**Kick-off: lower limb rehabilitation exoskeleton**

Our dealers' clinics need a wearable robot that helps people with weak or paralysed legs to stand, walk and sit down again. It has driven hips and knees, sprung ankles and two forearm crutches for balance. We plan 100 a year.

**Wearer and fit**
- Wearers weigh up to 90 kg. The swinging leg then counts as 6.3 kg at the ankle.
- One frame fits hips 340 to 440 mm wide, 380 to 480 mm from hip to knee, and knees 420 to 530 mm above the inside of the sole. A therapist resets these without tools and can repeat them at the next session.
- Hips move from 15° back to 90° forward, and knees from straight to 105°.
- A limp foot must not drag its toes.

**Performance**
- 100 N m peak at each hip and knee, and 150°/s.
- 1.5 hours of walking on a charge.
- Frame without crutches: at most 30 kg, and at most 850 mm wide at its widest setting, for clinic doors.

**Loads**
- 800 N where a shin bears on the frame.
- 1,100 N under the ball of one foot.
- 550 N rearward from a helper who holds back a falling wearer.

**Safety**
- After an emergency stop or a dead supply the knees hold, the hips give way only slowly, and one helper can seat the wearer.
- Fingers can't reach the joints' end stops.

**Use and service**
- Indoors, wiped with disinfectant. Cloth against the wearer comes off for washing.
- Dealers exchange a complete joint drive with hand tools.

We make rehabilitation equipment in small series, with a machine shop and a sewing room. No moulds or press tools will be made for this product, and two fitters build every unit.

**Design reasoning**

## What the legs ask for

The wearer's own skeleton carries most of his weight, and the frame steers his joints. Three cases size it:

- **Hip.** With a reach of 780 mm, a straight leg held level asks 6.3 kg × 9.81 × 0.78 m = 48 N m. The robot's own leg brings this to about 80 N m. At the longest settings it is 80 × 970 / 780, about 100 N m, which is all that the drive gives at peak.
- **Knee.** I allow 0.6 N m per kilogram for rising on crutches: 0.6 × (90 + 25) = 69 N m.
- **Foot.** Rolling over the ball, 126 mm ahead of the ankle, gives 1,100 N × 0.126 m = 139 N m.

## Three choices that set the layout

| Choice | Taken | Alternative at the brief's limits | Why it loses |
|---|---|---|---|
| Joint drive | Motor and reducer on the joint's axis | Screw actuator along the thigh, on a 50 mm crank | It needs 2 kN at mid-travel and 4 kN at both ends of 120°, and lies where the thigh must telescope |
| Holding after a stop | Brakes in the knees only | Brakes in all four joints | Locked knees keep the wearer up. Hip brakes would add 15 mm a side and more mass |
| Load under the ball | Steel tongue over the foot plate | Foot plate alone, 3.42 mm thick | 97 N m on 116 mm of width gives 430 MPa, over twice what 5052 stands |

## One drive for four joints

A frameless motor gives 0.73 N m rated and 1.45 peak. The 100:1 strain wave reducer has its flexspline fixed, which makes 101:1. At 70 % efficiency the joint gets 0.73 × 101 × 0.7 = 52 N m, and 103 at peak. The reducer stands 52 and 107. Speed is 3,200 × 6 / 101 = 190°/s. I rate the joint at 50 and 100 N m, with little in hand.

The reducer's cross roller bearing is also the joint's bearing. Twelve M3 screws on a radius of 42 mm hold the drive, at 198 N each under 100 N m. Six M5 on a radius of 22 mm hold the moving link, at 758 N each.

A 120° arc on the fixed link meets a 120° lobe on the moving one, which leaves 120° of travel. Under 100 N m the stop face, 9.5 × 11.8 mm, sees 21 MPa. A shroud turns with the lobe and a disc closes the inner side. The gaps round the stop are about 2 mm at most.

## Standing when the power goes

Each knee has a spring-applied brake of 1.3 N m on its motor shaft, or 131 N m at the joint. One stop line feeds the main relay and the brake coils and gates every motor bridge. When it drops, the brakes close and the motors are shorted, whatever a processor does.

The hips then creep, by estimate at 10°/s. To seat the wearer, the helper turns a latching release behind each knee and has both hands free for the handles.

## One frame for many bodies

**Width.** Two slides of 43.9 × 15.8 mm run between acetal liners in a crossbeam behind the pelvis.

**Thigh.** A slide of 32 × 11.8 mm hangs from the hip drive in a channel above the knee drive. Where slot and index holes overlap, 100 N m gives 58 MPa. A 3 mm pin indexes the length in steps of 5 mm. I allow 700 N for what the cuffs can lift, which shears the pin with 99 MPa. A gib takes out the slide's shake, and a cam lever clamps it.

**Shank.** A 20 mm rod slides in a 28 mm tube. The foot's 139 N m bends it with 177 MPa. A collar grips tube and rod with separate jaws, so opening the lever frees only the rod. Length here rests on friction and a scale.

## From the ball of the foot to the shin

The ankle turns in a milled fork round a steel stirrup 6.35 mm thick. The stirrup's tongue is 48 mm wide at its root, where 1,100 N × 88.5 mm gives 302 MPa. I therefore choose hardened 42CrMo4.

Two springs of 20 N/mm stand 28 mm before and behind the pivot and give 0.55 N m per degree. The rear one is set 4 mm tighter, and its extra 80 N lifts the toes with 2.2 N m.

The fork's cheeks also cover the stop pin's slot. With the foot at 15°, the slot's end stands 29 × sin 29.4° + 5.3 = 19.5 mm from the fork's middle. Cheeks that taper straight down past the pin would bare 7 mm of it, so they widen there to 19.7 mm a side. The springs just pass them on their way in, and work above them.

The shin pad hangs on a milled arm. At the pad's innermost setting, 800 N × 80 mm over 50 × 8.5 mm gives 106 MPa where the arm starts to thicken. The arm lifts off to let the leg in.

## Making 100 a year without moulds

| Pieces | Material | Process | What it asks of the shape |
|---|---|---|---|
| Hip arms, thigh links and slides, shank heads, ankle bodies, shin arms | 7075-T6 | Milled | Inside corners of 3.5 mm or more, few set-ups |
| Motor cases and caps | 6061-T6 | Turned | The cap's pilot and bearing seat cut in one chucking |
| Output hubs | 7075-T6 | Turned | The same |
| Rotor shafts | 42CrMo4 | Turned, hardened, ground | Stock on journals and seal land |
| Stirrups | 42CrMo4 | Cut, bent, hardened | Threads tapped soft, bush seat ground last |
| Back plate | 6061-T6 | Laser-cut | Holes drilled in a jig |
| Foot plates | 5052-H32 | Laser-cut, bent | Reliefs beside each rim |
| Drums, covers, boxes | PA12 | Printed from nylon powder, painted | Walls of about 2.5 to 3 mm, undercuts allowed |
| Liners | Acetal | Cut from sheet | Flat, shut in by neighbours |
| Belts, pads, cuffs | Fabric, foam | Cut, sewn | Layers that lie flat |
| Heel cups, shin shells | ABS | Shaped over a form | One thickness |

Motors, reducers, brakes, bearings, levers, battery and crutches are bought.

## Cables round a bent leg

Two 6 mm trunks serve each leg. The knee's trunk hangs in a 230 mm loop behind the hip, of which sitting needs 210. Inside the thigh cover a rolling bight takes up the length setting. A coiled lead runs down the shank to a plug at the heel.

## Building and servicing

1. Each drive is built and closed as a unit.
2. It is screwed to its fixed link. Stop arc, moving link with its shroud, and guard follow.
3. At the knee, that moving link is the shank with its foot, built beforehand. Its ankle springs are preloaded after the pivot is in. Cables, drums, covers and cuffs complete each leg.
4. Both legs slide into the crossbeam, which the back plate and two ribs close.
5. Boxes, handles, belts and battery come last.

The harness comes off with eight screws, and thigh cuffs and foot straps sit on screw posts. The shin lining is held by hook-and-loop, and the band with the calf straps by two screws.

## Check against the brief

| Target | Verdict |
|---|---|
| 100 a year, no moulds or press tools | No moulds: met, with simple forms to shape the ABS and rubber sheet. That two fitters can build 100 a year isn't shown: the hours per unit have to be timed |
| Wearer of 90 kg | To be tested: a straight leg held level takes all of the hip's peak at the longest settings. Nothing is left to raise it, so it has to be raised with the knee bent, as in walking |
| Hips 340 to 440 mm | Met: 376 to 516 between the thighs, for hips of 320 to 460 |
| Hip to knee 380 to 480 mm | Met: 370 to 490 |
| Knee 420 to 530 mm above the sole | Met: 410 to 540 |
| Reset without tools, repeatable | Met: levers, scales, and a pin on the thigh. The shin pad's sideways place, which the brief doesn't list, needs a key |
| Hip −15 to 90°, knee 0 to 105° | Met: −17 to 103° and 0 to 120° |
| Toes don't drag | To be tested |
| 100 N m peak, 150°/s | To be tested: 103 N m at an assumed 70 %, and 190°/s |
| 1.5 h of walking | To be tested: 212 Wh / 120 W = 1.8 h |
| 30 kg | To be weighed: the estimate is 24.2 kg with crutches, and could prove some kilograms low |
| 850 mm wide | Met: 2 × (258 + 120) = 756 mm |
| 800, 1,100 and 550 N | To be tested on whole assemblies; shin arm and shank rod bear 106 and 177 MPa where 7075-T6 yields at about 500, and the stirrup 302 of about 900. The ball's load returns at every step, so the fatigue of rod and stirrup has yet to be calculated, as has the handles' strength |
| Stop and seating | To be tested: the knees hold 131 N m, the hips creep |
| Fingers kept from the stops | Met at hips and knees. To be tested at the ankle, where the fork's cheeks cover the stop pin's slot at every angle, by only 0.2 mm at the ends of the swing, and stand 1.8 mm off the stirrup |
| Wiped with disinfectant | To be tested on paint and cloth, and at the drums' cable notches and the control lid's vents |
| Washing | Met: all cloth comes off by screws or hook-and-loop |
| Drive exchanged with hand tools | Met: screws hold it, and its leads unplug |

None of these weak spots is settled, and the shank clamp and the covers behind the knee must change before release:

- The hips don't hold without power. The brief lets them give way slowly, but 10°/s is only an estimate: it must be measured under a 90 kg wearer, and if it proves too fast, the hips need brakes as well.
- The shank clamp has no index pin behind it. If it slips, the frame sinks beside a standing wearer and can bring him down, so it must get a pin like the thigh's. Lever, leg and coiled lead leave this pin only the collar's front, where rolling over the ball bends the rod most; what the holes leave of the rod's strength there has to be worked out.
- The ankle pivot sits 60 mm above the footbed, some 30 mm below a shod ankle, so the frame shifts against the leg in each step, by up to 30 × sin 15° = 8 mm at the ankle and less at the shin pad. Whether this chafes skin that has no feeling must be tested; if it does, the pivot must sit higher or the pad must follow the leg.
- Behind the knee the two covers close on each other at full fold, and a finger could be caught there. They must be cut back until 25 mm stays open between them; what that bares of the cables, and whether thigh link and shank head can then catch a finger in their place, has to be worked out.

The model doesn't have these changes yet: it still lacks the shank's index pin, and shows the covers behind the knee not yet cut back.

design.py (build123d, millimetres) builds the pieces and their assembly, and ends with product, the parts list, where each made piece names the folder of its shop programs. Part 1 of 4:

FILE: design.py
"""Lower limb rehabilitation exoskeleton with driven hips and knees, sprung ankles and two crutches."""

from collections import defaultdict, namedtuple
from functools import cache
from math import atan2, cos, degrees, pi, radians, sin, tan

from build123d import *


LEFT, RIGHT = 1, -1  # Handed pieces are drawn for the left leg: X rearward, Y up, Z outward.

# Skeleton
HIP_X, THIGH, SHANK, ANKLE_HEIGHT = 192, 390, 390, 75
CANT = 1  # each leg leans inward; at the narrowest and longest setting the feet still pass with 16 between them
POSE = {LEFT: (-3, 7, 10), RIGHT: (17, 15, 0)}  # flexion of hip, knee and ankle
HIP_RANGE, KNEE_RANGE, ANKLE_SWING = (-17, 103), (0, 120), 15
HIP_X_RANGE = (188, 258)  # 376 to 516 between the thigh covers: hips of 320 to 460 and 28 of room a side
THIGH_RANGE, SHANK_RANGE = (370, 490), (350, 480)  # the knee stands 410 to 540 above the footbed

# Screws: pitch, clearance hole and ISO 10642 countersink
PITCH = {3: 0.5, 4: 0.7, 5: 0.8, 6: 1.0, 8: 1.25}
CLEAR = {3: 3.4, 4: 4.5, 5: 5.5, 6: 6.6, 8: 9.0}
SINK = {3: 6.8, 4: 9.0, 5: 11.2}
RIVET_HOLE, POST_HOLE = 4.2, 5.3
PRESS, SLIP = -0.02, 0.03  # reamed holes for m6 dowels

# Stock, walls and cables
THIN_SHEET, GUARD_T, SHEET, THICK_SHEET, PLATE = 1.52, 2.28, 3.42, 4.76, 6.35
WALL, BOARD_T, MILL_R = 2.5, 1.6, 3.5
TICK_STEP, TICK_W, TICK_DEPTH = 5, 0.8, 0.15  # scales of the six slides
TRUNK_D, LEAD_D, CLIP_T, CLIP_WALL, CLIP_REACH = 6, 3, 2, 1.1, 6
ARM_CLIPS = {"hip": ((69, 59), 135), "knee": ((86, 58), 330)}  # each trunk's screw, and the way from it to the trunk
SHROUD_CLIP, THIGH_CLIP, HEEL_CLIP = (29, -52), (0, 152), (-28, 34)
BIGHT_R, BIGHT_Y, BIGHT_TURN = 18, 82, (-17, 188)  # the knee trunk's rolling bight at its lowest, and its fixed turn
COIL_X, COIL_R, COIL_SPAN, COIL_TURNS = 30, 9, (-250, -170), 5  # of the sole's lead

# Drive module; Z runs outward from the reducer's output face
RATIO = 101
GEAR_D, GEAR_FLANGE, GEAR_L, SPLINE_D = 90, 8, 28.5, 70
GEAR_SCREW_R, SPLINE_SCREW_R, GEAR_SCREWS, SPLINE_CLOCK = 42, 31, 12, 15
HUB_D, HUB_L, HUB_PILOT, HUB_SCREW_R, HUB_SCREWS, HUB_SEAT = 74, 14, 24, 22, 6, -7
HUB_DOWEL, TIE_SCREW_R, TIE_SEAT = (0, HUB_SCREW_R), 41.5, 14
BEARING_BORE, BEARING_D, BEARING_W, FRONT_BEARING, REAR_BEARING = 12, 21, 5, -8, 53
JOURNAL_D = BEARING_BORE + 0.006
WAVE_SPRING_L = 1.3  # as fitted
WAVE_SPRING_SEAT = FRONT_BEARING - WAVE_SPRING_L
WAVE_BORE, WAVE_L, WAVE_KEY = 14, 14, (5, 10)
SEAL_BORE, SEAL_D, SEAL_W = 18, 26, 4
STATOR_D, STATOR_Z, STATOR_L, ROTOR_BORE, ROTOR_Z, ROTOR_L = 76, 38.5, 10, 24, 37.5, 12
CASE_FLOOR, CASE_END, CAP_END = 33.5, 55, 60
BRAKE_L, BRAKE_SCREW_R, BRAKE_KEY, TAIL_D = 14, 24.5, (3, 8), 10
HIP, KNEE = 0, 15  # room for a brake
RELEASE_ANGLE, RELEASE_R, RELEASE_Z, RELEASE_TURN = 30, 34, 8, 90  # its hand release
WELL_D, WELL_FLOOR, WELL_RIM = 26, 51, 62  # the well in the drum that guards the release
BOARD_D, BOARD_Z, BOARD_SCREW_R, LEAD_HOLE_R = 74, 70, 32.5, 32
MAGNET_END, MAGNET_BORE, ROD_D, ROD_SEAT = 68, 2, 4, -9.5
RING_Z, RING_L, RING_TRACK = CAP_END + 0.5, 7.8, 12.7  # leaves 0.5 of air under the ring's sensor

# Drum covers and stops
DRUM_R, DRUM_START, DRUM_END, DOME_H, LUG_T = 57, -5, 71, 20, 4
EYE_R, EYE_Z, EYE_T, EYE_SEAT, NECK_W = 50, -1, 12, 4, 56
STOP_R, STOP_SCREW_R, STOP_H, STOP_SPAN, STOP_SEAT = (37.5, 48), 42.5, 27, 120, 4.5
STOP_SCREWS, GUARD_SCREWS = (-45, -15, 15, 45), (-30, 0, 30)
HEAD_R, LOBE_R, HEAD_T, HIP_LOBE, KNEE_LOBE = 33, 47, 11.8, 270, 240
SHROUD_R, SHROUD_SCREW_R, SHROUD_SCREWS, SHROUD_LUG = STOP_R[1] + 0.7, 42, (-40, 40), 5
HIP_DRIVE, KNEE_DRIVE = 29, 4  # output faces, outward of the thigh cover's rim
CAP_CLOCK, HIP_STOP, KNEE_STOP = 30, 47, 120  # angles from rearward
NECK_LEAN = 45  # the hip arm leaves its drum rearward, which keeps 25 for fingers before the raised thigh
HIP_COLLAR_W, HIP_COLLAR_REACH, HIP_COLLAR_END = NECK_W + 6, 62, 16  # of the hip drum, round that neck

# Thigh; heights on the link count from the knee
LINK_Z, LINK_T, LINK_TOP, CHANNEL_START = KNEE_DRIVE + EYE_Z, 18, 310, 70
SLIDE_W, SLIDE_L, SLIDE_PLAY, LINER_T, LINER_SPAN = 32, 295, 0.1, 2, (211, 300)
GIB_T, GIB_SCREWS = THIN_SHEET, (217, 255, 291)
INDEX_X, INDEX_Y, INDEX_D, INDEX_LIFT, INDEX_DEPTH = 9.5, 203, 3, 5, 6.5
INDEX_HOLE = 3.5  # takes the pin wherever liner and gib set the slide
THIGH_STUD, NUT_W, NUT_L, NUT_T, NUT_PLAY = 285, 16, 24, 7.94, 0.7
FLANGE_X, KEEPER_SCREWS, CUFF_SCREWS = 23, (225, 265, 300), (160, 194)
THIGH_COVER_SCREWS, THIGH_COVER_TOP = (CUFF_SCREWS[0], 245), 341
CUFF_Y = sum(CUFF_SCREWS) / 2
THIGH_COVER = [(46, 35, 38), (120, 39, 38), (220, 44, 37), (290, 46, 37), (345, 46, 36)]  # height, half depth, thickness

# Shank; heights count from the knee
SHANK_Z, BLOCK_T, BLOCK_X, BLOCK_Y, LUG_TOP = -17, 30, (-24, 17), (-146, -80), -136
SHANK_ROD_D, SOCKET_L, SHANK_ROD_L, ROD_PIN_Y = 20, 40, 205, -124
TUBE_D, TUBE_BORE, COLLAR_TOP, COLLAR_L, COLLAR_R, COLLAR_LUG, COLLAR_SCREW_Y = 28, 22, -188, 46, 17, 15, 20.5
JAW_L, TUBE_SPIGOT, COLLAR_BORE, SLIT_END_D = 20, 27.5, 20.1, 5
GUIDE_BORE, GUIDE_L, KEYWAY_W, KEYWAY_DEPTH, SLIT_W, CROSS_SLIT_Y = 14, 10, 4.2, 3, 2, 3
SHANK_COVER = [(-347, 39, 27), (-250, 40, 30), (-140, 40, 31), (-48, 35, 29)]
SHANK_COVER_Z, SHANK_RIB_Z, SHANK_COVER_SCREWS = -9.5, 12, ((6, -90), (-16, -116))
FOLD_ANGLE, FOLD_REACH = 293, 89  # the shank cover's slanted edge behind the knee
BLISTER_D, BLISTER_Y, BLISTER_TOP = 28, -189, 24
SHIN_Y, SHIN_Z, SHIN_ARM_H, SHIN_ARM_T, SHIN_TAPER, KNUCKLE_W = -124, -104, 50, 8.5, 48, 20
KNUCKLE_H, LEDGE_T = 2 * (SHIN_Y - LUG_TOP), LUG_TOP - BLOCK_Y[0]
KNOB_X, SHIN_PIN_D, SHIN_PIN_HEAD, SHIN_DOWEL_X, SHIN_DOWEL_D, SHIN_PIN_L = -62, 12, 2, -32, 8, 7
SHIN_PLATE_W, SHIN_ARM_START, SHIN_SLOT_Y, SHIN_TRAVEL, SHIN_WASHER_T = 88, 6, 17, 32, 1.6
SHIN_SPARE_HOLES = [(-16, 0), (-4, 0)]
SHIN_BOLT, SHIN_PLATE_SCREWS = (16, 0), [(32, -SHIN_SLOT_Y), (32, SHIN_SLOT_Y)]

# Ankle and foot; on the sole X runs forward from under the ankle
TUBE_SEAT, TUBE_SCREWS, TUBE_SEAM, ANKLE_WAIST, ANKLE_TOP, ANKLE_BLOCK, FORK_T = 25, ((0, 35), (0, 51)), 94, 36, 66, 35, 28
PIVOT_D, PIVOT_HEAD, PIVOT_SCREW_R, BUSH_D, THRUST_D, THRUST_T = 14, (31, 3), 11, 18, 32, 1.5
ANKLE_STOP_R, STOP_PIN_D, FORK_ROOT, ANKLE_WING, WING_T = 29, 10, 21, 58, 12
CHEEK_X = 19.7  # covers the stop pin's slot, which swings out to 19.54; the springs go in past it at 19.93
STIRRUP_REAR, STIRRUP_T, STIRRUP_R, STIRRUP_CORNER = -27, PLATE, 13, 44
# Plate and washers stray by 0.6 in all, so a shim of up to 0.6 behind each washer is picked to leave 0.05 to 0.1 of end play.
SHIM_T, END_PLAY = 0.3, 0.08
FORK_GAP = STIRRUP_T + 2 * (SHIM_T + THRUST_T) + END_PLAY
SPRING_X, SPRING_SEAT, SPRING_D, SPRING_WIRE, SPRING_COILS, SPRING_FREE = 28, -6, 19, 3, 10, 67
SPRING_SET, GUIDE_FLANGE, GUIDE_THREAD = {"front": 4, "rear": 8}, 2, 9  # each guide is screwed down so far from its wing
TUBE_L = SHANK + COLLAR_TOP - COLLAR_L + JAW_L - TUBE_SEAT
FOOT_IN, HEEL, BALL, TOE, SOLE_W, TREAD_T = 78, -84, 126, 206, 126, 5
TOE_ANGLE, TOE_R, RIVET_Z = 25, 40, 27
RIM_Y, RIM_X, TOE_RIM_Y, TOE_RIM_X = 52, (42, 68), 63, (84, 118)  # 119 between the toe rims, for shoes to size 46
CUP_BACK, HEEL_TAB_W = HEEL + 2, 27
SOLE_TOP = TREAD_T + SHEET
TONGUE, TONGUE_W = BALL - 4, (48, 22)  # the stirrup reaches forward to the ball and tapers from root to tip
SOLE_SCREWS = [(-19, -16), (-19, 0), (-19, 16), (102, -6.5), (102, 6.5), (114, 0)]  # where the stirrup is bent least
INSOLE_START, INSOLE_T = 66, 6

# Back frame; X across, Y up from the hips, Z rearward from the back plate
BACK_Y, BACK_W, BACK_T, BACK_SPAN = 140, 320, THICK_SHEET, (46, 334)
ARM_Y, ARM_H, ARM_COVER_SCREWS = 86, 44, ((53, 81), (112, 100))
ARM_CABLE_Y, ARM_CABLE_Z = (73, 85), 53
BAR_T, BAR_PLAY, BAR_START, BAR_SCREW, BAR_REBATE, NUT_RECESS, BEAM_LINER = 15.8, 0.2, 12, 13, 4, 4, 1
DOWEL_SLOT_W, DOWEL_SLOT_L = 6.1, 7  # the dowel sets only the hip arm's height, and its rebate the rest
BAR_Z = BEAM_LINER + BAR_PLAY
BAR_SEAT = HIP_DRIVE + EYE_Z + BAR_REBATE
ARM_X = BACK_Y + BACK_T + BAR_Z + BAR_T / 2
BEAM_Y = ARM_Y * cos(radians(CANT)) - BAR_SEAT * sin(radians(CANT))
BAR_END = HIP_X + ARM_Y * sin(radians(CANT)) + BAR_SEAT * cos(radians(CANT))
BEAM_L, BEAM_H, BEAM_T, BEAM_STUD, BEAM_WINDOW, BEAM_SCREW_Y = 360, 68, 25, 115, (170, 30), 28
BEAM_SCREWS = [(x, k * BEAM_SCREW_Y) for x in (-150, -50, 50, 150) for k in (-1, 1)]
RIB_X, RIB_T, RIB_TOP, RIB_SCREWS = 131, 9, 320, (138, 190, 250, 308)
HANDLE_X, HANDLE_SPAN, HANDLE_D, HANDLE_R, HANDLE_REACH = 146, (208, 324), 14, 42, 90
BATTEN_X, BATTEN_SCREWS = 62, (140, 185, 232, 297)
BOX_W, BOX_H, BOX_Y, BOX_DEPTH, BOX_R, BOX_WALL, LID_H = 240, 126, 271, 52, 16, 3, 18
BOX_SCREWS = [(x, y) for x in (-102, 102) for y in (-38, 38)]
LID_SCREWS = [(x, y) for x in (-109, 109) for y in (-52, 52)]
LID_HOLE = 4.8  # ISO 273 coarse, for two printed pieces with screws 242 apart
GLAND_Y, GLAND_Z, GLAND_HOLE, POST_H, BOX_BOSS = (2, 28), 38, 12.5, 10.5, 5.5
POWER_BOARD, POWER_X, CONTROL_BOARD, CONTROL_X = (104, 114), -38, (64, 96), 54
BUTTONS = {"Emergency button": (0, -22), "Power button": (-60, -22), "Stop button": (60, -22)}
OUTLET_X, BATTERY_INLET, POWER_LINK, CONTROL_LINK = 22, (-42, -22), (46, 15), (-26, 15)  # sockets, on their boards
BUTTON_SOCKETS = {"Emergency button": (46, -12), "Power button": (46, -28), "Stop button": (-26, -8)}
TRUNK_SOCKET, PHASE_SOCKET, PHASE_PITCH, MAIN_FUSE = (0, 12), (-27.2, 2.5), 3.5, (-25.5, -32)
RIM_SOCKETS, RIM_SOCKET_R = {"Motor sensors": 355, "Brake": 42, "Sole sensor": 270}, 32.5  # they open outward at these angles
PACK, PACK_X = (180, 78, 52), 24
DOCK_L, DOCK_Y, DOCK_SCREWS, DOCK_KNOB, DOCK_LIP, PACK_LEAD = 236, 164, (-30, 30), (40, 42), 10, (-95, 24)

# Crutches: tip on the floor, a point on the shaft under the hand, and the grip's turn inward
CRUTCHES = {LEFT: ((478, -712), (305, -345, 813), -3), RIGHT: ((-296, -660), (-264, -260, 798), 24)}
CRUTCH_GRIP, CRUTCH_COLLARS, CRUTCH_SLEEVE, GRIP_L, FOREARM_L, FOREARM_BEND = 905, (378, 540), 818, 130, 205, 20


# ---------------------------------------------------------------- Features that many pieces share

UP = (Align.CENTER, Align.CENTER, Align.MIN)
FLIP = Rot(180, 0, 0)


def polar(radius, angle):
    return radius * cos(radians(angle)), radius * sin(radians(angle))


def circle_of(radius, count, start=0):
    return [polar(radius, start + 360 * k / count) for k in range(count)]


def corners_of(size, inset=5):
    return [(i * (size[0] / 2 - inset), j * (size[1] / 2 - inset)) for i in (-1, 1) for j in (-1, 1)]


def turned(*corners, mode=Mode.ADD):
    """Revolves a half section about Z. A corner is (radius, z) or (radius, z, chamfer)."""
    points = []
    for k, corner in enumerate(corners):
        here = Vector(corner[:2])
        neighbours = (corners[k - 1], corners[(k + 1) % len(corners)])
        points += [here + (Vector(n[:2]) - here).normalized() * corner[2] for n in neighbours] if corner[2:] else [here]
    with BuildSketch(Plane.XZ) as half:
        Polygon(*points, align=None)
    revolve(half.sketch.faces(), Axis.Z, mode=mode)


def outline(*corners):
    """A polygon. A corner is (x, y) or (x, y, radius)."""
    with BuildSketch() as shape:
        Polygon(*[c[:2] for c in corners], align=None)
        for x, y, radius in [c for c in corners if c[2:]]:
            fillet(shape.vertices().sort_by_distance((x, y, 0))[0], radius)
    return shape.sketch


def slab(sketch, z0, z1, mode=Mode.ADD):
    extrude(sketch.moved(Pos(0, 0, z0)), z1 - z0, dir=(0, 0, 1), mode=mode)


def block(xs, ys, zs, radius=0, mode=Mode.ADD):
    """A box between limits, with its upright edges rounded."""
    (x0, x1), (y0, y1), r = sorted(xs), sorted(ys), (radius,) if radius else ()
    slab(outline((x0, y0, *r), (x1, y0, *r), (x1, y1, *r), (x0, y1, *r)), *zs, mode)


def pocket(xs, ys, zs, radius=0):
    block(xs, ys, zs, radius, Mode.SUBTRACT)


def span(width, middle=0):
    return middle - width / 2, middle + width / 2


def boss(d, z0, z1, spots=((0, 0),), mode=Mode.ADD):
    with Locations(*spots), Locations((0, 0, min(z0, z1))):
        Cylinder(d / 2, abs(z1 - z0), align=UP, mode=mode)


def bore(d, z0, z1, spots=((0, 0),)):
    boss(d, z0, z1, spots, Mode.SUBTRACT)


def tapped(size, z0, z1, spots):
    """Blind threads from z0 to z1, drilled three pitches deeper."""
    bore(size, z0, z1, spots)
    bore(round(size - PITCH[size], 1), z0, z1 + 3 * PITCH[size] * (1 if z1 > z0 else -1), spots)


def countersunk(size, z0, z1, spots):
    """Clearance holes from z0 to z1, countersunk at z0."""
    bore(CLEAR[size], z0, z1, spots)
    with Locations(*spots), Locations(Pos(0, 0, z0) * (Rot() if z1 > z0 else FLIP)):
        Cone(SINK[size] / 2, CLEAR[size] / 2, (SINK[size] - CLEAR[size]) / 2, align=UP, mode=Mode.SUBTRACT)


def slot(width, a, b, z0, z1, mode=Mode.SUBTRACT):
    with BuildSketch() as shape:
        SlotCenterPoint((Vector(a) + Vector(b)) / 2, b, width)
    slab(shape.sketch, z0, z1, mode)


def keyway(width, length, z, floor):
    """A round-ended groove along Z, open toward +X."""
    with BuildSketch(Plane.YZ.offset(floor)) as shape, Locations((0, z)):
        SlotOverall(length, width, rotation=90)
    extrude(shape.sketch, 4, dir=(1, 0, 0), mode=Mode.SUBTRACT)


def ticks(settings, place, length):
    """Engraves a scale. Place gives a setting's frame: on the face, with X along the tick."""
    with BuildSketch() as tick:
        SlotOverall(length, TICK_W)
    marks = [tick.face().moved(place(setting)) for setting in range(settings[0], settings[1] + 1, TICK_STEP)]
    extrude(marks, -TICK_DEPTH, mode=Mode.SUBTRACT)


def sector(radius, start, end):
    with BuildSketch() as shape:
        with BuildLine():
            Polyline(polar(radius, start), (0, 0), polar(radius, end))
            CenterArc((0, 0), radius, start, end - start)
        make_face()
    return shape.sketch


def ring(inside, outside, length):
    with BuildPart() as piece:
        boss(outside, 0, length)
        bore(inside, 0, length)
    return piece.part


def other_hand(left):
    with BuildPart() as piece:
        add(left.mirror(Plane.YZ))
    return piece.part


# A bend starts at (x, y), is so wide, and folds up what lies beyond it along the heading, as far as its flare to each side.
Bend = namedtuple("Bend", "x y heading width angle radius k flare", defaults=[0.5])
Blank = namedtuple("Blank", "outline thickness bends", defaults=[()])


def allowance(bend, thickness):
    return radians(bend.angle) * (bend.radius + bend.k * thickness)


def fold(blank):
    """Extrudes a sheet blank and bends its flanges up."""
    t = blank.thickness
    flat = extrude(blank.outline, t, dir=(0, 0, 1))
    for bend in blank.bends:
        root, used = Plane(Pos(bend.x, bend.y) * Rot(0, 0, bend.heading)), allowance(bend, t)
        beyond = Solid.make_box(500, bend.width + 2 * bend.flare, t + 2, Plane((0, -bend.width / 2 - bend.flare, -1))).moved(root.location)
        flange = (flat & beyond.translate(root.x_dir * used)).solid().translate(-root.x_dir * used)
        axis = Axis(root.origin + Vector(0, 0, t + bend.radius), -root.y_dir)
        edge = Face.make_rect(bend.width, t, Plane(root.origin + Vector(0, 0, t / 2), root.y_dir, root.x_dir))
        add(beyond, mode=Mode.SUBTRACT)
        revolve(edge, axis, bend.angle)
        add(flange.rotate(axis, bend.angle))


# ---------------------------------------------------------------- Drive module of hips and knees

GEAR_HOLES = circle_of(GEAR_SCREW_R, GEAR_SCREWS)
SPLINE_HOLES = circle_of(SPLINE_SCREW_R, GEAR_SCREWS, SPLINE_CLOCK)
HUB_HOLES, TIE_HOLES = circle_of(HUB_SCREW_R, HUB_SCREWS), circle_of(TIE_SCREW_R, 2, 15)
CAP_HOLES, LUG_HOLES = circle_of(GEAR_SCREW_R, 3, 30), circle_of(GEAR_SCREW_R, 3, 90)
BOARD_HOLES, BRAKE_HOLES = circle_of(BOARD_SCREW_R, 3, 90), circle_of(BRAKE_SCREW_R, 3, 30)


def radial(angle, radius, z):
    """A place whose Z points away from the axis."""
    return Rot(0, 0, angle) * Pos(radius, 0, z) * Rot(0, 90, 0)


RELEASE, RING_SCREW = radial(RELEASE_ANGLE, RELEASE_R, RELEASE_Z), radial(60, TAIL_D / 2 - 0.02 + 4, 2.2)


def make_motor_case():
    """Centres on the 90 h6 flange of a size 20 strain wave gear."""
    r = GEAR_D / 2
    with BuildPart() as case:
        turned((SEAL_D / 2, GEAR_L, 0.5), (r + 0.01, GEAR_L), (r + 0.01, GEAR_L - 2, 0.4), (r + 2, GEAR_L - 2, 0.4),
               (r + 2, CASE_FLOOR - 1), (r, CASE_FLOOR + 1), (r, CASE_END, 0.4), (STATOR_D / 2 + 0.02, CASE_END, 0.5),
               (STATOR_D / 2 + 0.02, STATOR_Z), (STATOR_D / 2 - 1.5, STATOR_Z), (STATOR_D / 2 - 1.5, CASE_FLOOR),
               (SEAL_D / 2 - 2, CASE_FLOOR), (SEAL_D / 2 - 2, GEAR_L + SEAL_W), (SEAL_D / 2, GEAR_L + SEAL_W))
        tapped(3, GEAR_L, GEAR_L + 7, GEAR_HOLES + TIE_HOLES)
        tapped(3, CASE_END, CASE_END - 8, CAP_HOLES + LUG_HOLES)
    return case.part


def make_motor_cap():
    """H7 seat for a 6801 bearing: the cap slides over the outer ring, which the wave spring holds against the shoulder."""
    seat, wall = REAR_BEARING + BEARING_W, BEARING_D / 2 + 0.005
    with BuildPart() as cap:
        turned((wall, REAR_BEARING, 0.4), (STATOR_D / 2, REAR_BEARING, 0.4), (STATOR_D / 2, CASE_END),
               (GEAR_D / 2, CASE_END, 0.4), (GEAR_D / 2, CAP_END, 0.4), (9, CAP_END, 0.4), (9, seat), (wall, seat))
        bore(CLEAR[3], CASE_END, CAP_END, CAP_HOLES + LUG_HOLES)
        bore(3, REAR_BEARING, CAP_END, BOARD_HOLES + BRAKE_HOLES)
        bore(7, REAR_BEARING, CAP_END, circle_of(LEAD_HOLE_R, 2))  # phase and sensor leads
    return cap.part


def make_output_hub():
    """Centres on the 70 h6 circular spline; seat for a 6801 bearing and its wave spring. Holes inside the O-ring are blind."""
    floor, pilot = WAVE_SPRING_SEAT, HUB_PILOT / 2 - 0.01
    with BuildPart() as hub:
        turned((1.5, -HUB_L - 3), (pilot, -HUB_L - 3, 0.5), (pilot, -HUB_L), (HUB_D / 2, -HUB_L, 0.5), (HUB_D / 2, 2, 0.4),
               (SPLINE_D / 2 + 0.01, 2, 0.4), (SPLINE_D / 2 + 0.01, 0), (26, 0), (26, -0.5), (14, -0.5), (14, -1), (BEARING_D / 2, -1, 0.5),
               (BEARING_D / 2, floor), (8, floor), (8, ROD_SEAT), (1.5, ROD_SEAT))
        bore(CLEAR[3], -HUB_L, 0, SPLINE_HOLES)
        bore(6.2, -HUB_L, HUB_SEAT, SPLINE_HOLES)
        tapped(5, -HUB_L, -HUB_L + 9.4, HUB_HOLES)
        bore(5 + PRESS, -HUB_L, -HUB_L + 10.5, [HUB_DOWEL])
    return hub.part


def shaft_keyways(brake):
    """DIN 6885 keyways: width, length, middle and floor."""
    ways = [(*WAVE_KEY, WAVE_L / 2, WAVE_BORE / 2 - 3)]
    return ways + [(*BRAKE_KEY, CAP_END + 8, TAIL_D / 2 - 1.8)] if brake else ways


def rotor_shaft(brake, stock=0):
    """Hollow, with ground k5 journals, a hardened land for the seal and a DIN 471 groove. Stock is left for grinding."""
    journal, land = JOURNAL_D / 2 + stock, SEAL_BORE / 2 + stock
    seat, rotor, tail, end = WAVE_BORE / 2 - 0.01, ROTOR_BORE / 2 - 0.02, TAIL_D / 2 - 0.02, MAGNET_END - 3.5 + brake
    with BuildPart() as shaft:
        turned((2.5, FRONT_BEARING), (journal, FRONT_BEARING, 0.4 + stock), (journal, FRONT_BEARING + BEARING_W),
               (seat, FRONT_BEARING + BEARING_W, 0.3), (seat, -1.1), (6.7, -1.1), (6.7, 0), (seat, 0), (seat, WAVE_L),
               (land, WAVE_L, 0.8 + stock), (land, ROTOR_Z - 3), (13.5, ROTOR_Z - 3, 0.3), (13.5, ROTOR_Z, 0.3),
               (rotor, ROTOR_Z), (rotor, ROTOR_Z + ROTOR_L, 0.5), (seat, ROTOR_Z + ROTOR_L), (seat, REAR_BEARING),
               (journal, REAR_BEARING), (journal, CAP_END + 0.5, 0.3 + stock), (tail, CAP_END + 0.5), (tail, end, 0.4), (2.5, end))
        for way in shaft_keyways(brake):
            keyway(*way)
    return shaft.part


def make_hip_shaft():
    return rotor_shaft(HIP)


def make_knee_shaft():
    return rotor_shaft(KNEE)


def encoder_rod(brake):
    """Brings the output's angle through the rotor shaft to the board."""
    end, r, tip = MAGNET_END + brake, ROD_D / 2, MAGNET_BORE / 2 - 0.02
    with BuildPart() as rod:
        turned((0, ROD_SEAT - 6), (1.515, ROD_SEAT - 6, 0.3), (1.515, ROD_SEAT), (r, ROD_SEAT),
               (r, end - 3), (tip, end - 3), (tip, end, 0.3), (0, end))
    return rod.part


def make_hip_encoder_rod():
    return encoder_rod(HIP)


def make_knee_encoder_rod():
    return encoder_rod(KNEE)


GUARD_HOLES = [polar(STOP_SCREW_R, angle) for angle in GUARD_SCREWS]


def make_stop_arc():
    holes = [polar(STOP_SCREW_R, angle) for angle in STOP_SCREWS]
    with BuildPart() as stop:
        slab(sector(STOP_R[1], *span(STOP_SPAN)), 0, STOP_H)
        bore(2 * STOP_R[0], 0, STOP_H)
        bore(CLEAR[4], 0, STOP_H, holes)
        bore(7.5, 0, STOP_SEAT, holes)
        tapped(3, 0, 7, GUARD_HOLES)
    return stop.part


def make_joint_guard():
    """Closes the shroud toward the wearer"""
    with BuildPart() as guard:
        boss(2 * (SHROUD_R + WALL), 0, GUARD_T)
        countersunk(3, 0, GUARD_T, GUARD_HOLES)
    return guard.part


def shroud_holes(lobe):
    return [polar(SHROUD_SCREW_R, lobe + angle) for angle in SHROUD_SCREWS]


def make_knee_shroud():
    """Turns with the lobe, which lies toward +X. Its skirt runs outside the stop arc and covers the nip at every angle."""
    with BuildPart() as shroud:
        boss(2 * (SHROUD_R + WALL), EYE_Z - STOP_H + 0.7, EYE_Z - 1)
        bore(2 * SHROUD_R, EYE_Z - STOP_H, EYE_Z)
        slab(sector(DRUM_R, *span(STOP_SPAN)), EYE_Z - STOP_H, -HUB_L, Mode.SUBTRACT)
        for angle in SHROUD_SCREWS:
            lug = outline((STOP_R[0], -6, 2), (SHROUD_R + 1, -6), (SHROUD_R + 1, 6), (STOP_R[0], 6, 2))
            slab(lug.rotate(Axis.Z, angle), -HUB_L, SHROUD_LUG - HUB_L)
        bore(CLEAR[3], -HUB_L, 0, shroud_holes(0))
    return shroud.part


SHROUD_EARS, EAR_T = [(-SHROUD_CLIP[1], y) for y in span(2 * SHROUD_CLIP[0])], 7.5


def make_hip_shroud():
    """The rear one of its two ears carries the clip at the lower end of the knee trunk's loop"""
    with BuildPart() as ears:
        for spot in SHROUD_EARS:
            slot(12, (0, 0), spot, -HUB_L, EAR_T - HUB_L, Mode.ADD)
        bore(2 * SHROUD_R + 1, -HUB_L, 0)
        bore(5, -HUB_L, 0, SHROUD_EARS)
    with BuildPart() as shroud:
        add(make_knee_shroud())
        add(ears.part)
        with Locations((0, 0, -HUB_L - 3)):  # the line round the hub
            add(ring(2 * (SHROUD_R + WALL - 0.7), 2 * DRUM_R, 2), mode=Mode.SUBTRACT)
    return shroud.part


def make_drive_board():
    with BuildPart() as board:
        boss(BOARD_D, 0, BOARD_T)
        bore(3.2, 0, BOARD_T, BOARD_HOLES)
    return board.part


def drum(brake):
    """The shell round a drive: notches for the link's neck and the trunk, three lugs and a groove for the cap."""
    end, inside = DRUM_END + brake, DRUM_R - WALL
    with BuildPart() as shell:
        turned((0, DRUM_START), (DRUM_R, DRUM_START, 0.8), (DRUM_R, end, 0.5), (0, end))
        if not brake:
            block(span(HIP_COLLAR_W), (30, HIP_COLLAR_REACH), (DRUM_START + 1, HIP_COLLAR_END), 1)  # collar round the hip arm
        bore(2 * inside, DRUM_START, end)
        bore(2 * inside + 2.4, end - 17, end - 13.2)
        pocket(span(8), (-70, -50), (end - 1.5, end))  # to prise the cap off
        pocket(span(NECK_W + 1), (30, 70), (DRUM_START, EYE_Z + EYE_T + 0.5))
        pocket(span(NECK_W - 4), (30, 70), (18, 28))
        for angle in (90, 210, 330):
            lug = outline((38.5, -6, 2), (inside + 1, -6), (inside + 1, 6), (38.5, 6, 2))
            slab(lug.rotate(Axis.Z, angle), CAP_END, CAP_END + LUG_T)
        bore(CLEAR[3], CAP_END, CAP_END + LUG_T, LUG_HOLES)
        if brake:
            bore(7, 50, 60, [Rot(0, 0, GROMMET_ANGLE) * KNEE_GROMMET])
            well = [radial(RELEASE_ANGLE, 0, CAP_END + RELEASE_Z)]  # for the brake's lever
            boss(WELL_D + 4, WELL_FLOOR - 2, WELL_RIM, well)
            bore(WELL_D, WELL_FLOOR, WELL_RIM, well)
            bore(8.8, WELL_FLOOR - 2, WELL_FLOOR, well)
    return shell.part


GROMMET_ANGLE = -36  # the sole sensor's lead leaves the knee drum behind and below
KNEE_GROMMET = Pos(0, 0, BOARD_Z + KNEE - 8) * Rot(0, 90, 0)


def make_hip_drum():
    return drum(HIP)


@cache
def make_left_knee_drum():
    return drum(KNEE)


def make_right_knee_drum():
    return other_hand(make_left_knee_drum())


def make_drum_cap():
    """A shallow dome with a centring skirt and three snap tongues, whose ramps let go at about 80 N when it is prised off."""
    skirt = DRUM_R - WALL - 0.25
    with BuildPart() as cap:
        turned((skirt - 1.5, -16.5), (skirt - 0.3, -16.5), (skirt + 0.95, -14.4), (skirt + 0.95, -14), (skirt, -13.4),
               (skirt, 0), (skirt - 1.5, 0))
        for angle in (30, 150, 270):
            slab(sector(DRUM_R, angle + 7, angle + 113), -17, -2, Mode.SUBTRACT)
        with BuildSketch(Plane.XZ):
            for r, rim, top, mode in ((DRUM_R, 2, DOME_H, Mode.ADD), (skirt - 1.5, 3, DOME_H - WALL, Mode.SUBTRACT)):
                with BuildLine():
                    Polyline((0, top), (0, 0), (r, 0), (r, rim))
                    add(Edge.make_ellipse(r, top - rim, Plane((0, rim, 0)), 0, 90))
                make_face(mode=mode)
        revolve(axis=Axis.Z)
    return cap.part


def drive_eye(z, clock, stop):
    """Cuts the seat for a drive whose output face is at z: pilot, screw circle and the stop's threads."""
    holes = circle_of(GEAR_SCREW_R, GEAR_SCREWS, clock)
    inner, outer = z + EYE_Z, z + EYE_Z + EYE_T
    turned((0, inner), (HUB_D / 2 + 0.75, inner), (HUB_D / 2 + 0.75, z + GEAR_FLANGE), (GEAR_D / 2 + 0.01, z + GEAR_FLANGE),
           (GEAR_D / 2 + 0.01, outer - 0.4), (GEAR_D / 2 + 0.41, outer), (0, outer), mode=Mode.SUBTRACT)
    bore(CLEAR[3], inner, outer, holes)
    bore(6.2, inner, z + EYE_SEAT, holes)
    bore(4, inner, outer, [polar(STOP_SCREW_R, stop + angle) for angle in STOP_SCREWS])


def hub_seat(z):
    """Cuts a link head's pilot, dowel hole and screw holes for the hub of a drive whose output face is at z."""
    face, r = z - HUB_L, HUB_PILOT / 2
    turned((0, face - HEAD_T), (r, face - HEAD_T), (r, face - 0.4), (r + 0.4, face), (0, face), mode=Mode.SUBTRACT)
    bore(5 + SLIP, face - HEAD_T, face, [HUB_DOWEL])
    countersunk(5, face - HEAD_T, face, HUB_HOLES)


# ---------------------------------------------------------------- Thigh

def round_at(sketch, radius, *points):
    fillet([sketch.vertices().sort_by_distance((*p, 0))[0] for p in points], radius)


def make_thigh_slide():
    """Hangs from the hip's output. Its lobe meets the stop arc, and its slot's ends catch the lever's stud.
    A row of holes for each leg takes the index pin at every setting."""
    top = HIP_DRIVE - HUB_L
    near, far = (THIGH_STUD - length for length in THIGH_RANGE)
    with BuildPart() as slide:
        with BuildSketch(Plane.XY.offset(top)) as shape:
            Circle(HEAD_R)
            add(sector(LOBE_R, *span(STOP_SPAN, HIP_LOBE)))
            add(outline((-SLIDE_W / 2, 0), (-SLIDE_W / 2, -SLIDE_L, 5), (SLIDE_W / 2, -SLIDE_L, 5), (SLIDE_W / 2, 0)))
            round_at(shape, MILL_R, *[polar(HEAD_R, angle) for angle in span(STOP_SPAN, HIP_LOBE)])
            round_at(shape, 12, *[(x, -44) for x in span(SLIDE_W)])
        extrude(amount=-HEAD_T)
        slot(CLEAR[6], (0, near - 0.3), (0, far + 0.3), top - HEAD_T, top)
        bore(3, top - HEAD_T, top, shroud_holes(HIP_LOBE))
        with Locations((0, INDEX_Y - sum(THIGH_RANGE) / 2)):
            with GridLocations(2 * INDEX_X, TICK_STEP, 2, (THIGH_RANGE[1] - THIGH_RANGE[0]) // TICK_STEP + 1):
                bore(INDEX_HOLE, top - INDEX_DEPTH, top)
        ticks(THIGH_RANGE, lambda length: Pos(11.5, LINK_TOP - length, top - HEAD_T) * FLIP, 5)  # read at the keeper plate's edge
        hub_seat(HIP_DRIVE)
    return slide.part


def both_flanges(heights):
    return [(x, y) for y in heights for x in (-FLANGE_X, FLANGE_X)]


LINER_BACK = (SLIDE_W + SLIDE_PLAY) / 2 + LINER_T
SLIDE_Z = LINK_Z + EYE_T - HEAD_T / 2


def make_thigh_link():
    """A channel for the slide, on the eye that carries the knee drive."""
    floor, back = LINK_Z + EYE_T, LINK_Z + LINK_T
    with BuildPart() as link:
        with BuildSketch(Plane.XY.offset(LINK_Z)) as shape:
            Circle(EYE_R)
            Rectangle(NECK_W, LINK_TOP, align=(Align.CENTER, Align.MIN))
            round_at(shape, 5, *[(x, 41) for x in span(NECK_W)])
        extrude(amount=LINK_T)
        pocket(span(120), (-60, DRUM_R + 3), (floor, back))
        pocket(span(SLIDE_W + 1.2), (CHANNEL_START, LINK_TOP + 10), (LINK_Z, floor), MILL_R)
        for wall, more in ((-LINER_BACK, MILL_R), (LINER_BACK + GIB_T + 0.5, 0.5)):  # the round corners keep liners and gib in place
            pocket((0, wall), (LINER_SPAN[0] - more, LINER_SPAN[1] + more), (LINK_Z, floor), MILL_R)
        bore(5, LINER_BACK, NECK_W / 2, [on_edge(y, SLIDE_Z) for y in GIB_SCREWS])
        bore(8, floor, back, [(x, INDEX_Y) for x in span(2 * INDEX_X)])
        bore(CLEAR[6], floor, back, [(0, THIGH_STUD)])
        bore(4, LINK_Z, back, both_flanges(KEEPER_SCREWS + CUFF_SCREWS + THIGH_COVER_SCREWS) + [THIGH_CLIP])
        drive_eye(KNEE_DRIVE, 0, KNEE_STOP)
        bore(4, LINK_Z, floor, [polar(STOP_SCREW_R, 180 - KNEE_STOP + angle) for angle in STOP_SCREWS[:2]])  # for the other leg
    return link.part


def make_keeper_plate():
    with BuildPart() as plate:
        block(span(NECK_W + 6), (CUFF_SCREWS[0] - 14, LINK_TOP), (0, SHEET), 4)
        pocket(span(NUT_W + NUT_PLAY), span(NUT_L + NUT_PLAY, THIGH_STUD), (0, SHEET), 2)
        countersunk(4, 0, SHEET, both_flanges(KEEPER_SCREWS))
        bore(CLEAR[4], 0, SHEET, both_flanges(CUFF_SCREWS))
    return plate.part


def make_slide_liner():
    with BuildPart() as liner:
        block(span(HEAD_T), LINER_SPAN, (0, LINER_T), 1)
    return liner.part


def make_slide_gib():
    """Three set screws push it against one liner until the slide has no shake. The liners, not the lever, carry the hip's torque."""
    with BuildPart() as gib:
        block(span(HEAD_T), (LINER_SPAN[0] + 1.4, LINER_SPAN[1] - 1.4), (0, GIB_T), 1)
    return gib.part


def make_slide_nut():
    """Draws a slide against its channel; a window in the plate over it keeps it from turning."""
    with BuildPart() as nut:
        block(span(NUT_W), span(NUT_L), (0, NUT_T), 3)
        bore(6, 0, NUT_T)
    return nut.part


def crowned(rows, z, wall=0):
    """Sections of a leg cover along Y: upright sides, small corners and a crowned face. With a wall, those of its inside."""
    faces = []
    for y, half, thickness in rows:
        half, top, rim = half - wall, thickness - wall, -1 if wall else 0
        with BuildSketch(Plane((0, y, z), (1, 0, 0), (0, -1, 0))) as section:
            with BuildLine():
                Polyline((-half, top - 4), (-half, rim), (half, rim), (half, top - 4))
                ThreePointArc((half, top - 4), (0, top), (-half, top - 4))
            make_face()
            round_at(section, 5 - wall, (-half, top), (half, top))
        faces.append(section.sketch.face())
    return faces


def leg_cover(rows, z, seat, screws, closed_end):
    """A cover that is open toward the leg, with sunk screw bosses that stand on the seat."""
    inside = [(rows[0][0] + (WALL if closed_end else -1), *rows[0][1:]), *rows[1:-1], (rows[-1][0] + 1, *rows[-1][1:])]
    with BuildPart(mode=Mode.PRIVATE) as room:
        loft(crowned(inside, z, WALL))
        bore(13, seat, 60, screws)
    loft(crowned(rows, z))
    add(room.part, mode=Mode.SUBTRACT)
    bore(CLEAR[4], seat - 1, 60, screws)
    bore(8.4, seat + 4, 60, screws)


def on_edge(y, z):
    """A place whose Z points along X."""
    return Pos(0, y, z) * Rot(0, 90, 0)


@cache
def make_left_thigh_cover():
    with BuildPart() as cover:
        leg_cover(THIGH_COVER, 0, LINK_Z + LINK_T, both_flanges(THIGH_COVER_SCREWS), closed_end=False)
        bore(2 * DRUM_R + 2, -1, 50)
        bore(2 * (SHROUD_R + WALL) + 3, -1, 50, [(0, THIGH_RANGE[0])])  # clears the shroud at the shortest setting
        bore(2 * DRUM_R + 3, HIP_DRIVE + DRUM_START - 1.5, 50, [(0, THIGH_RANGE[0])])  # and the hip drum
        pocket(span(100), (THIGH_RANGE[0] - 42, THIGH_RANGE[0]), (HIP_DRIVE + DRUM_START - 1.5, 50))  # and the drum's collar, when flexed
        pocket(span(100), (THIGH_COVER_TOP, THIGH_RANGE[0]), (-1, 50))  # the front wall ends in a land
        pocket(span(24), (THIGH_STUD - 74, THIGH_STUD + 13), (25, 50), 8)  # lever window
        bore(38, 25, 50, [(INDEX_X, INDEX_Y)])  # for finger and thumb at the index pin
        pocket((30, 60), (THIGH_RANGE[0] + SHROUD_CLIP[1], THIGH_RANGE[0]), (-1, 50), 3)  # the trunk's way in
    return cover.part


def make_right_thigh_cover():
    return other_hand(make_left_thigh_cover())


# ---------------------------------------------------------------- Shank

UPWARD = Rot(-90, 0, 0)  # turns Z to run up the leg
SOCKET = Pos(0, BLOCK_Y[0], SHANK_Z) * UPWARD


def on_ledge(x):
    """Under the ledge that the shin bracket stands on."""
    return Pos(x, BLOCK_Y[0], SHANK_Z - (BLOCK_T - KNUCKLE_W) / 2) * UPWARD


@cache
def make_left_shank_head():
    """Hangs from the knee's output, with a stop lobe, a socket for the rod and a ledge for the shin bracket."""
    (front, rear), (bottom, top), (inner, outer) = BLOCK_X, BLOCK_Y, span(BLOCK_T, SHANK_Z)
    face, heel = KNEE_DRIVE - HUB_L, 180 + STOP_SPAN
    with BuildPart() as head:
        with BuildSketch(Plane.XY.offset(inner)) as shape:
            Circle(HEAD_R)
            add(sector(LOBE_R, 180, heel))
            add(outline((0, 0), polar(LOBE_R, 200), (front, top + 6, 30), (front, LUG_TOP), (KNOB_X - 10, LUG_TOP, 2),
                        (KNOB_X - 10, bottom, 2), (rear, bottom, 2), (rear, top + 6, 30), polar(LOBE_R, heel)))
            round_at(shape, MILL_R, polar(HEAD_R, 180), polar(HEAD_R, heel))
        extrude(amount=BLOCK_T)
        bore(2 * MILL_R, inner, outer, [(front, LUG_TOP + MILL_R)])  # corner relief
        pocket(span(120), (top, 60), (face, outer))
        pocket(span(120), (top, 60), (inner, face - HEAD_T))
        pocket((-60, front), (bottom - 1, top), (inner + KNUCKLE_W, outer))
        hub_seat(KNEE_DRIVE)
        bore(SHANK_ROD_D, 0, SOCKET_L + 1, [SOCKET])
        bore(5 + PRESS, inner, outer, [(0, ROD_PIN_Y)])
        bore(SHIN_PIN_D, 0, LEDGE_T, [on_ledge(KNOB_X)])
        bore(SHIN_DOWEL_D + PRESS, 0, LEDGE_T, [on_ledge(SHIN_DOWEL_X)])
        bore(3, face - HEAD_T, face, shroud_holes(KNEE_LOBE))
        tapped(4, outer, outer - 10, SHANK_COVER_SCREWS)
    return head.part


def make_right_shank_head():
    return other_hand(make_left_shank_head())


ROD_TOP = BLOCK_Y[0] + SOCKET_L
DOG_Y = COLLAR_TOP - JAW_L / 2
JAW_PITCH = COLLAR_L - JAW_L
CROSS_SLIT_Z = JAW_PITCH - SLIT_W / 2
ROD_KEYWAY = (KEYWAY_W, SHANK_RANGE[1] - SHANK_RANGE[0] + 4, DOG_Y - ROD_TOP + SHANK - sum(SHANK_RANGE) / 2,
              SHANK_ROD_D / 2 - KEYWAY_DEPTH)


def make_shank_rod():
    """A dog screw runs in its keyway; the guide bush sits on its end behind a DIN 471 ring."""
    r, neck, groove = SHANK_ROD_D / 2 - 0.02, GUIDE_BORE / 2 - 0.02, -SHANK_ROD_L - GUIDE_L
    with BuildPart() as rod:
        turned((0, 0), (r, 0, 0.8), (r, -SHANK_ROD_L, 0.5), (neck, -SHANK_ROD_L), (neck, groove), (6.7, groove),
               (6.7, groove - 1.1), (neck, groove - 1.1), (neck, groove - 3, 0.4), (0, groove - 3))
        keyway(*ROD_KEYWAY)
        ticks((SHANK_RANGE[0] + 2 * TICK_STEP, SHANK_RANGE[1]),
              lambda length: radial(0, ROD_KEYWAY[3], COLLAR_TOP - ROD_TOP + SHANK - length) * Rot(0, 0, 90), 3)  # read at the collar's top
        bore(5 + SLIP, -r, r, [on_edge(0, ROD_PIN_Y - ROD_TOP)])
    return rod.part


def make_guide_bush():
    r = TUBE_BORE / 2 - 0.15
    with BuildPart() as bush:
        turned((GUIDE_BORE / 2, 0, 0.3), (r, 0, 0.8), (r, GUIDE_L, 0.8), (GUIDE_BORE / 2, GUIDE_L, 0.3))
    return bush.part


SEAM_D, SEAM_W = TUBE_D - 0.5, 1  # the line round the tube above the ankle


def make_shank_tube():
    """Its top is turned to fit the collar, which then grips it without closing on the rod"""
    inside, outside, spigot = TUBE_BORE / 2, TUBE_D / 2, TUBE_SPIGOT / 2 - 0.02
    with BuildPart() as tube:
        turned((inside, 0), (outside, 0), (outside, TUBE_L - JAW_L - 2), (spigot, TUBE_L - JAW_L - 0.5), (spigot, TUBE_L, 0.4), (inside, TUBE_L))
        bore(4, 0, TUBE_D, [on_edge(0, y - TUBE_SEAT) for _, y in TUBE_SCREWS])  # short screws leave the bore to the rod
        with Locations((0, 0, TUBE_SEAM - TUBE_SEAT)):
            add(ring(SEAM_D, TUBE_D + 1, SEAM_W), mode=Mode.SUBTRACT)
    return tube.part


def make_shank_collar(sawn=True):
    """Slit along and across, so that a screw draws its lower jaws onto the tube and a lever its upper jaws onto the rod.
    The thick neck between them carries the shank's bending, and the cross slit ends there in a reamed hole"""
    with BuildPart() as collar:
        with BuildSketch() as shape:
            Circle(COLLAR_R)
            add(outline((COLLAR_LUG, 0), (COLLAR_LUG, 28, 1), (-COLLAR_LUG, 28, 1), (-COLLAR_LUG, 0)))
            round_at(shape, 8, (COLLAR_LUG, 8), (-COLLAR_LUG, 8))
        extrude(amount=COLLAR_L)
        bore(TUBE_SPIGOT, 0, JAW_L)
        bore(TUBE_BORE, 0, JAW_PITCH)
        bore(COLLAR_BORE, 0, COLLAR_L)
        bore(CLEAR[6], -COLLAR_R, COLLAR_R, [on_edge(COLLAR_SCREW_Y, z) for z in span(JAW_PITCH, COLLAR_L / 2)])
        bore(SLIT_END_D, -COLLAR_R, COLLAR_R, [on_edge(CROSS_SLIT_Y, CROSS_SLIT_Z)])
        bore(6, -COLLAR_R - 1, 0, [Pos(0, 0, COLLAR_L - JAW_L / 2) * UPWARD])
        if sawn:
            pocket(span(SLIT_W), (0, 30), (0, COLLAR_L))
            pocket(span(40), (CROSS_SLIT_Y, 30), span(SLIT_W, CROSS_SLIT_Z))
    return collar.part


@cache
def make_left_shank_cover():
    with BuildPart() as cover:
        leg_cover(SHANK_COVER, SHANK_COVER_Z, SHANK_Z + BLOCK_T / 2, SHANK_COVER_SCREWS, closed_end=True)
        boss(BLISTER_D, BLISTER_TOP - 2 * WALL, BLISTER_TOP, [(0, BLISTER_Y)])
        fillet(cover.edges().group_by(Axis.Z)[-1], 1)
        bore(BLISTER_D - 2 * WALL, 0, BLISTER_TOP - WALL, [(0, BLISTER_Y)])
        for x, y in SHANK_COVER_SCREWS:  # ribs from the bosses to the walls
            for ends in ((-37.5, x - 5.5), (x + 5.5, 37.5)):
                block(ends, span(WALL, y), (0, 14))
        block(span(4), (SHANK_COVER[0][0] + 1, BLISTER_Y - BLISTER_D / 2), (SHANK_RIB_Z, 19))  # takes kicks to the tube
        bore(2 * DRUM_R + 3, -20, 50)
        x, y = polar(FOLD_REACH, FOLD_ANGLE)  # clears the thigh cover when the knee is folded, and crosses the rear wall squarely
        slab(outline((0, 0), (x, y, 2), (60, y), (60, 0)), -20, 50, Mode.SUBTRACT)
        pocket((18, 50), (SHANK_COVER[0][0] - 1, DOG_Y + 52), (-20, 12.5))  # the lever's way
        pocket(span(72), span(10, SHANK_COVER[0][0]), (-20, 4))  # the ankle's way
    return cover.part


def make_right_shank_cover():
    return other_hand(make_left_shank_cover())


# The shin bracket: X outward from the middle of the shin, Z rearward from the arm's front.
SHIN_CLAMPS = [(0, y) for y in span(2 * SHIN_SLOT_Y)]
SHIN_FRONT, KNUCKLE_X = 78 + PLATE + SHIN_ARM_T, SHANK_Z - BLOCK_T / 2 - SHIN_Z


def under_knuckle(x):
    return Pos(KNUCKLE_X + KNUCKLE_W / 2, -KNUCKLE_H / 2, SHIN_FRONT + x) * UPWARD

def make_shin_arm():
    """Arm and knuckle in one, thicker where it is lower: 800 N on the pad at its innermost give 110 MPa.
    Two pins on the shank head take the moment, and the knob only holds it down. It lifts off to let the leg in."""
    inner, outer, rear = KNUCKLE_X, KNUCKLE_X + KNUCKLE_W, SHIN_FRONT + BLOCK_X[0] - 0.5
    with BuildPart() as arm:
        with BuildSketch(Plane.XZ):  # depth
            add(outline((SHIN_ARM_START, 0, 1), (SHIN_TAPER + 2, 0, 20), (outer, 20, 6), (outer, rear, 2), (inner, rear, 2),
                        (inner, 26, 10), (SHIN_TAPER, SHIN_ARM_T, 10), (SHIN_ARM_START, SHIN_ARM_T)))
        extrude(amount=SHIN_ARM_H / 2, both=True)
        for k in (1, -1):
            wide, narrow = k * SHIN_ARM_H / 2, k * KNUCKLE_H / 2
            slab(outline(*[(SHIN_TAPER, wide), (inner - 3, narrow, 8), (outer + 1, narrow), (outer + 1, wide)][::k]), -1, rear + 1, Mode.SUBTRACT)
        for face in (0, KNUCKLE_H):  # turned over, it serves the other leg
            bore(SHIN_PIN_D, *span(2 * SHIN_PIN_L + 1, face), [under_knuckle(KNOB_X)])
        bore(6, 0, KNUCKLE_H, [under_knuckle(KNOB_X)])
        bore(SHIN_DOWEL_D + SLIP, 0, KNUCKLE_H, [under_knuckle(SHIN_DOWEL_X)])
        bore(CLEAR[6], 0, SHIN_ARM_T, [SHIN_BOLT])
        bore(4, 0, SHIN_ARM_T, SHIN_PLATE_SCREWS)
    return arm.part


PIN_THREAD = 3  # keeps the knob captive


def make_shin_pin():
    """A hollow pin that is pressed into the ledge from below; the knob's stud runs through it"""
    tight, free, top = SHIN_PIN_D / 2 + 0.015, SHIN_PIN_D / 2 - 0.03, LEDGE_T + SHIN_PIN_L
    with BuildPart() as pin:
        turned((3, -SHIN_PIN_HEAD), (8, -SHIN_PIN_HEAD, 0.3), (8, 0), (tight, 0), (tight, LEDGE_T - 1), (free, LEDGE_T - 0.5),
               (free, top, 0.8), (CLEAR[6] / 2, top), (CLEAR[6] / 2, PIN_THREAD), (3, PIN_THREAD))
    return pin.part


def make_shin_plate():
    """The pad is set inward along the slots, with a key from the front."""
    with BuildPart() as plate:
        block(span(SHIN_PLATE_W), span(SHIN_ARM_H), (0, PLATE), 3)
        for x, y in SHIN_CLAMPS:
            slot(CLEAR[4], (x - SHIN_TRAVEL, y), (x, y), 0, PLATE)
        bore(6, 0, PLATE, [SHIN_BOLT])
        bore(4, 0, PLATE, SHIN_SPARE_HOLES)
        countersunk(4, PLATE, 0, SHIN_PLATE_SCREWS)
    return plate.part


# ---------------------------------------------------------------- Ankle and foot

PIVOT_HOLES, BUSH_L = circle_of(PIVOT_SCREW_R, 2), FORK_GAP - 0.34


def make_ankle_body():
    """A socket for the tube, two wings for the springs' screws, and a fork that holds pivot and stop pin in double shear."""
    half, wing, r, face = ANKLE_BLOCK / 2, SPRING_X + 7, PIVOT_D / 2, FORK_T / 2
    side = [(10, -ANKLE_STOP_R - 11, 8), (CHEEK_X, -31, 4), (CHEEK_X, -20, 3), (15, -16, MILL_R),
            (THRUST_D / 2, -4, 20), (half, ANKLE_WAIST), (half, ANKLE_WING, MILL_R),
            (wing, ANKLE_WING, 1), (wing, ANKLE_TOP, 2)]
    with BuildPart() as body:
        slab(outline(*side, *[(-x, *rest) for x, *rest in reversed(side)]), -half, half)
        for k in (1, -1):
            pocket(span(80), (-60, TUBE_SEAT - 6), sorted((k * face, k * half)))
            for j in (1, -1):
                pocket((j * half, j * 40), (ANKLE_WAIST, ANKLE_TOP + 1), sorted((k * WING_T / 2, k * half)))
        with BuildSketch(Plane.YZ), Locations((FORK_ROOT - 50, 0)):
            SlotOverall(100, FORK_GAP)
        extrude(amount=CHEEK_X + 1, both=True, mode=Mode.SUBTRACT)
        bore(TUBE_D + 0.1, TUBE_SEAT, ANKLE_TOP, [UPWARD])
        bore(CLEAR[4], 0, half, TUBE_SCREWS)
        turned((0, -half), (r, -half), (r, face - 0.4), (r + 0.4, face), (0, face), mode=Mode.SUBTRACT)
        bore(STOP_PIN_D + PRESS, -half, half, [(0, -ANKLE_STOP_R)])
        tapped(3, face, face - 6, PIVOT_HOLES)
        bore(6, ANKLE_WING, ANKLE_TOP, [Pos(x, 0, 0) * UPWARD for x in span(2 * SPRING_X)])
    return body.part


def make_ankle_pivot(stock=0):
    """Goes through both cheeks; two screws in its flange hold it and keep it from turning. Stock is left for grinding."""
    (across, high), r, face = PIVOT_HEAD, PIVOT_D / 2 - 0.01 + stock, FORK_T / 2
    with BuildPart() as pivot:
        turned((3.5, -face), (r, -face, 1 + stock), (r, face, 0.3), (across / 2, face), (across / 2, face + high, 0.4), (3.5, face + high))
        countersunk(3, face + high, face, PIVOT_HOLES)
    return pivot.part


def make_ankle_bush():
    """Pressed into the stirrup; its ends carry the shims and thrust washers. Rolling over on the stop presses it with 36 MPa."""
    r, half = BUSH_D / 2 + 0.02, BUSH_L / 2
    with BuildPart() as bush:
        turned((PIVOT_D / 2 + 0.025, -half, 0.3), (r, -half, 0.3), (r, half, 0.3), (PIVOT_D / 2 + 0.025, half, 0.3))
    return bush.part


def make_spring_guide():
    """Sits on the end of a set screw, which preloads the spring once the ankle is together"""
    r, pilot = SPRING_D / 2 - 0.5, SPRING_D / 2 - SPRING_WIRE - 0.4
    with BuildPart() as guide:
        turned((0, 0), (r, 0, 0.3), (r, -GUIDE_FLANGE), (pilot, -GUIDE_FLANGE), (pilot, -16, 1.5), (0, -16))
        tapped(6, 0, -GUIDE_THREAD - 1.5, [(0, 0)])
    return guide.part


def spring_top(end):
    return ANKLE_WING - SPRING_SET[end] - GUIDE_FLANGE


def spring_length(side, end):
    rise = radians(POSE[side][2] * (1 if end == "front" else -1))
    return round(spring_top(end) - SPRING_SEAT / cos(rise) - SPRING_X * tan(rise) - SPRING_D / 2 * abs(tan(rise)), 1)


# 20 N/mm, 0.55 N m a degree. The rear one presses 80 N harder, which holds a limp foot 1.5 degrees up.
# Stop to stop it works between 230 and 790 MPa; a stride uses half of that.
SPRING_NAMES = {(LEFT, "front"): "Front ankle spring", (LEFT, "rear"): "Rear ankle spring",
                (RIGHT, "front"): "Ankle spring", (RIGHT, "rear"): "Right rear spring"}
SPRING_L = {name: spring_length(*where) for where, name in SPRING_NAMES.items()}


def coil(name):
    return ring(SPRING_D - 2 * SPRING_WIRE, SPRING_D, SPRING_L[name])


def make_ankle_spring():
    return coil("Ankle spring")


def make_front_ankle_spring():
    return coil("Front ankle spring")


def make_rear_ankle_spring():
    return coil("Rear ankle spring")


def make_right_rear_spring():
    return coil("Right rear spring")


STIRRUP_FRONT = SPRING_X + SPRING_D / 2


def stirrup_bend(side):
    """The bend that lays the stirrup's flange level on the foot plate, and how far inward of the ankle it ends."""
    middle, lean = STIRRUP_R + STIRRUP_T / 2, radians(CANT)
    drop = (ANKLE_HEIGHT - SOLE_TOP - STIRRUP_R - STIRRUP_T + middle * sin(lean)) / cos(lean)
    bend = Bend(side * (STIRRUP_FRONT + STIRRUP_REAR) / 2, -drop, 270, STIRRUP_FRONT - STIRRUP_REAR, 90 - CANT, STIRRUP_R, 0.43, TONGUE)
    return bend, drop * sin(lean) + middle * cos(lean)
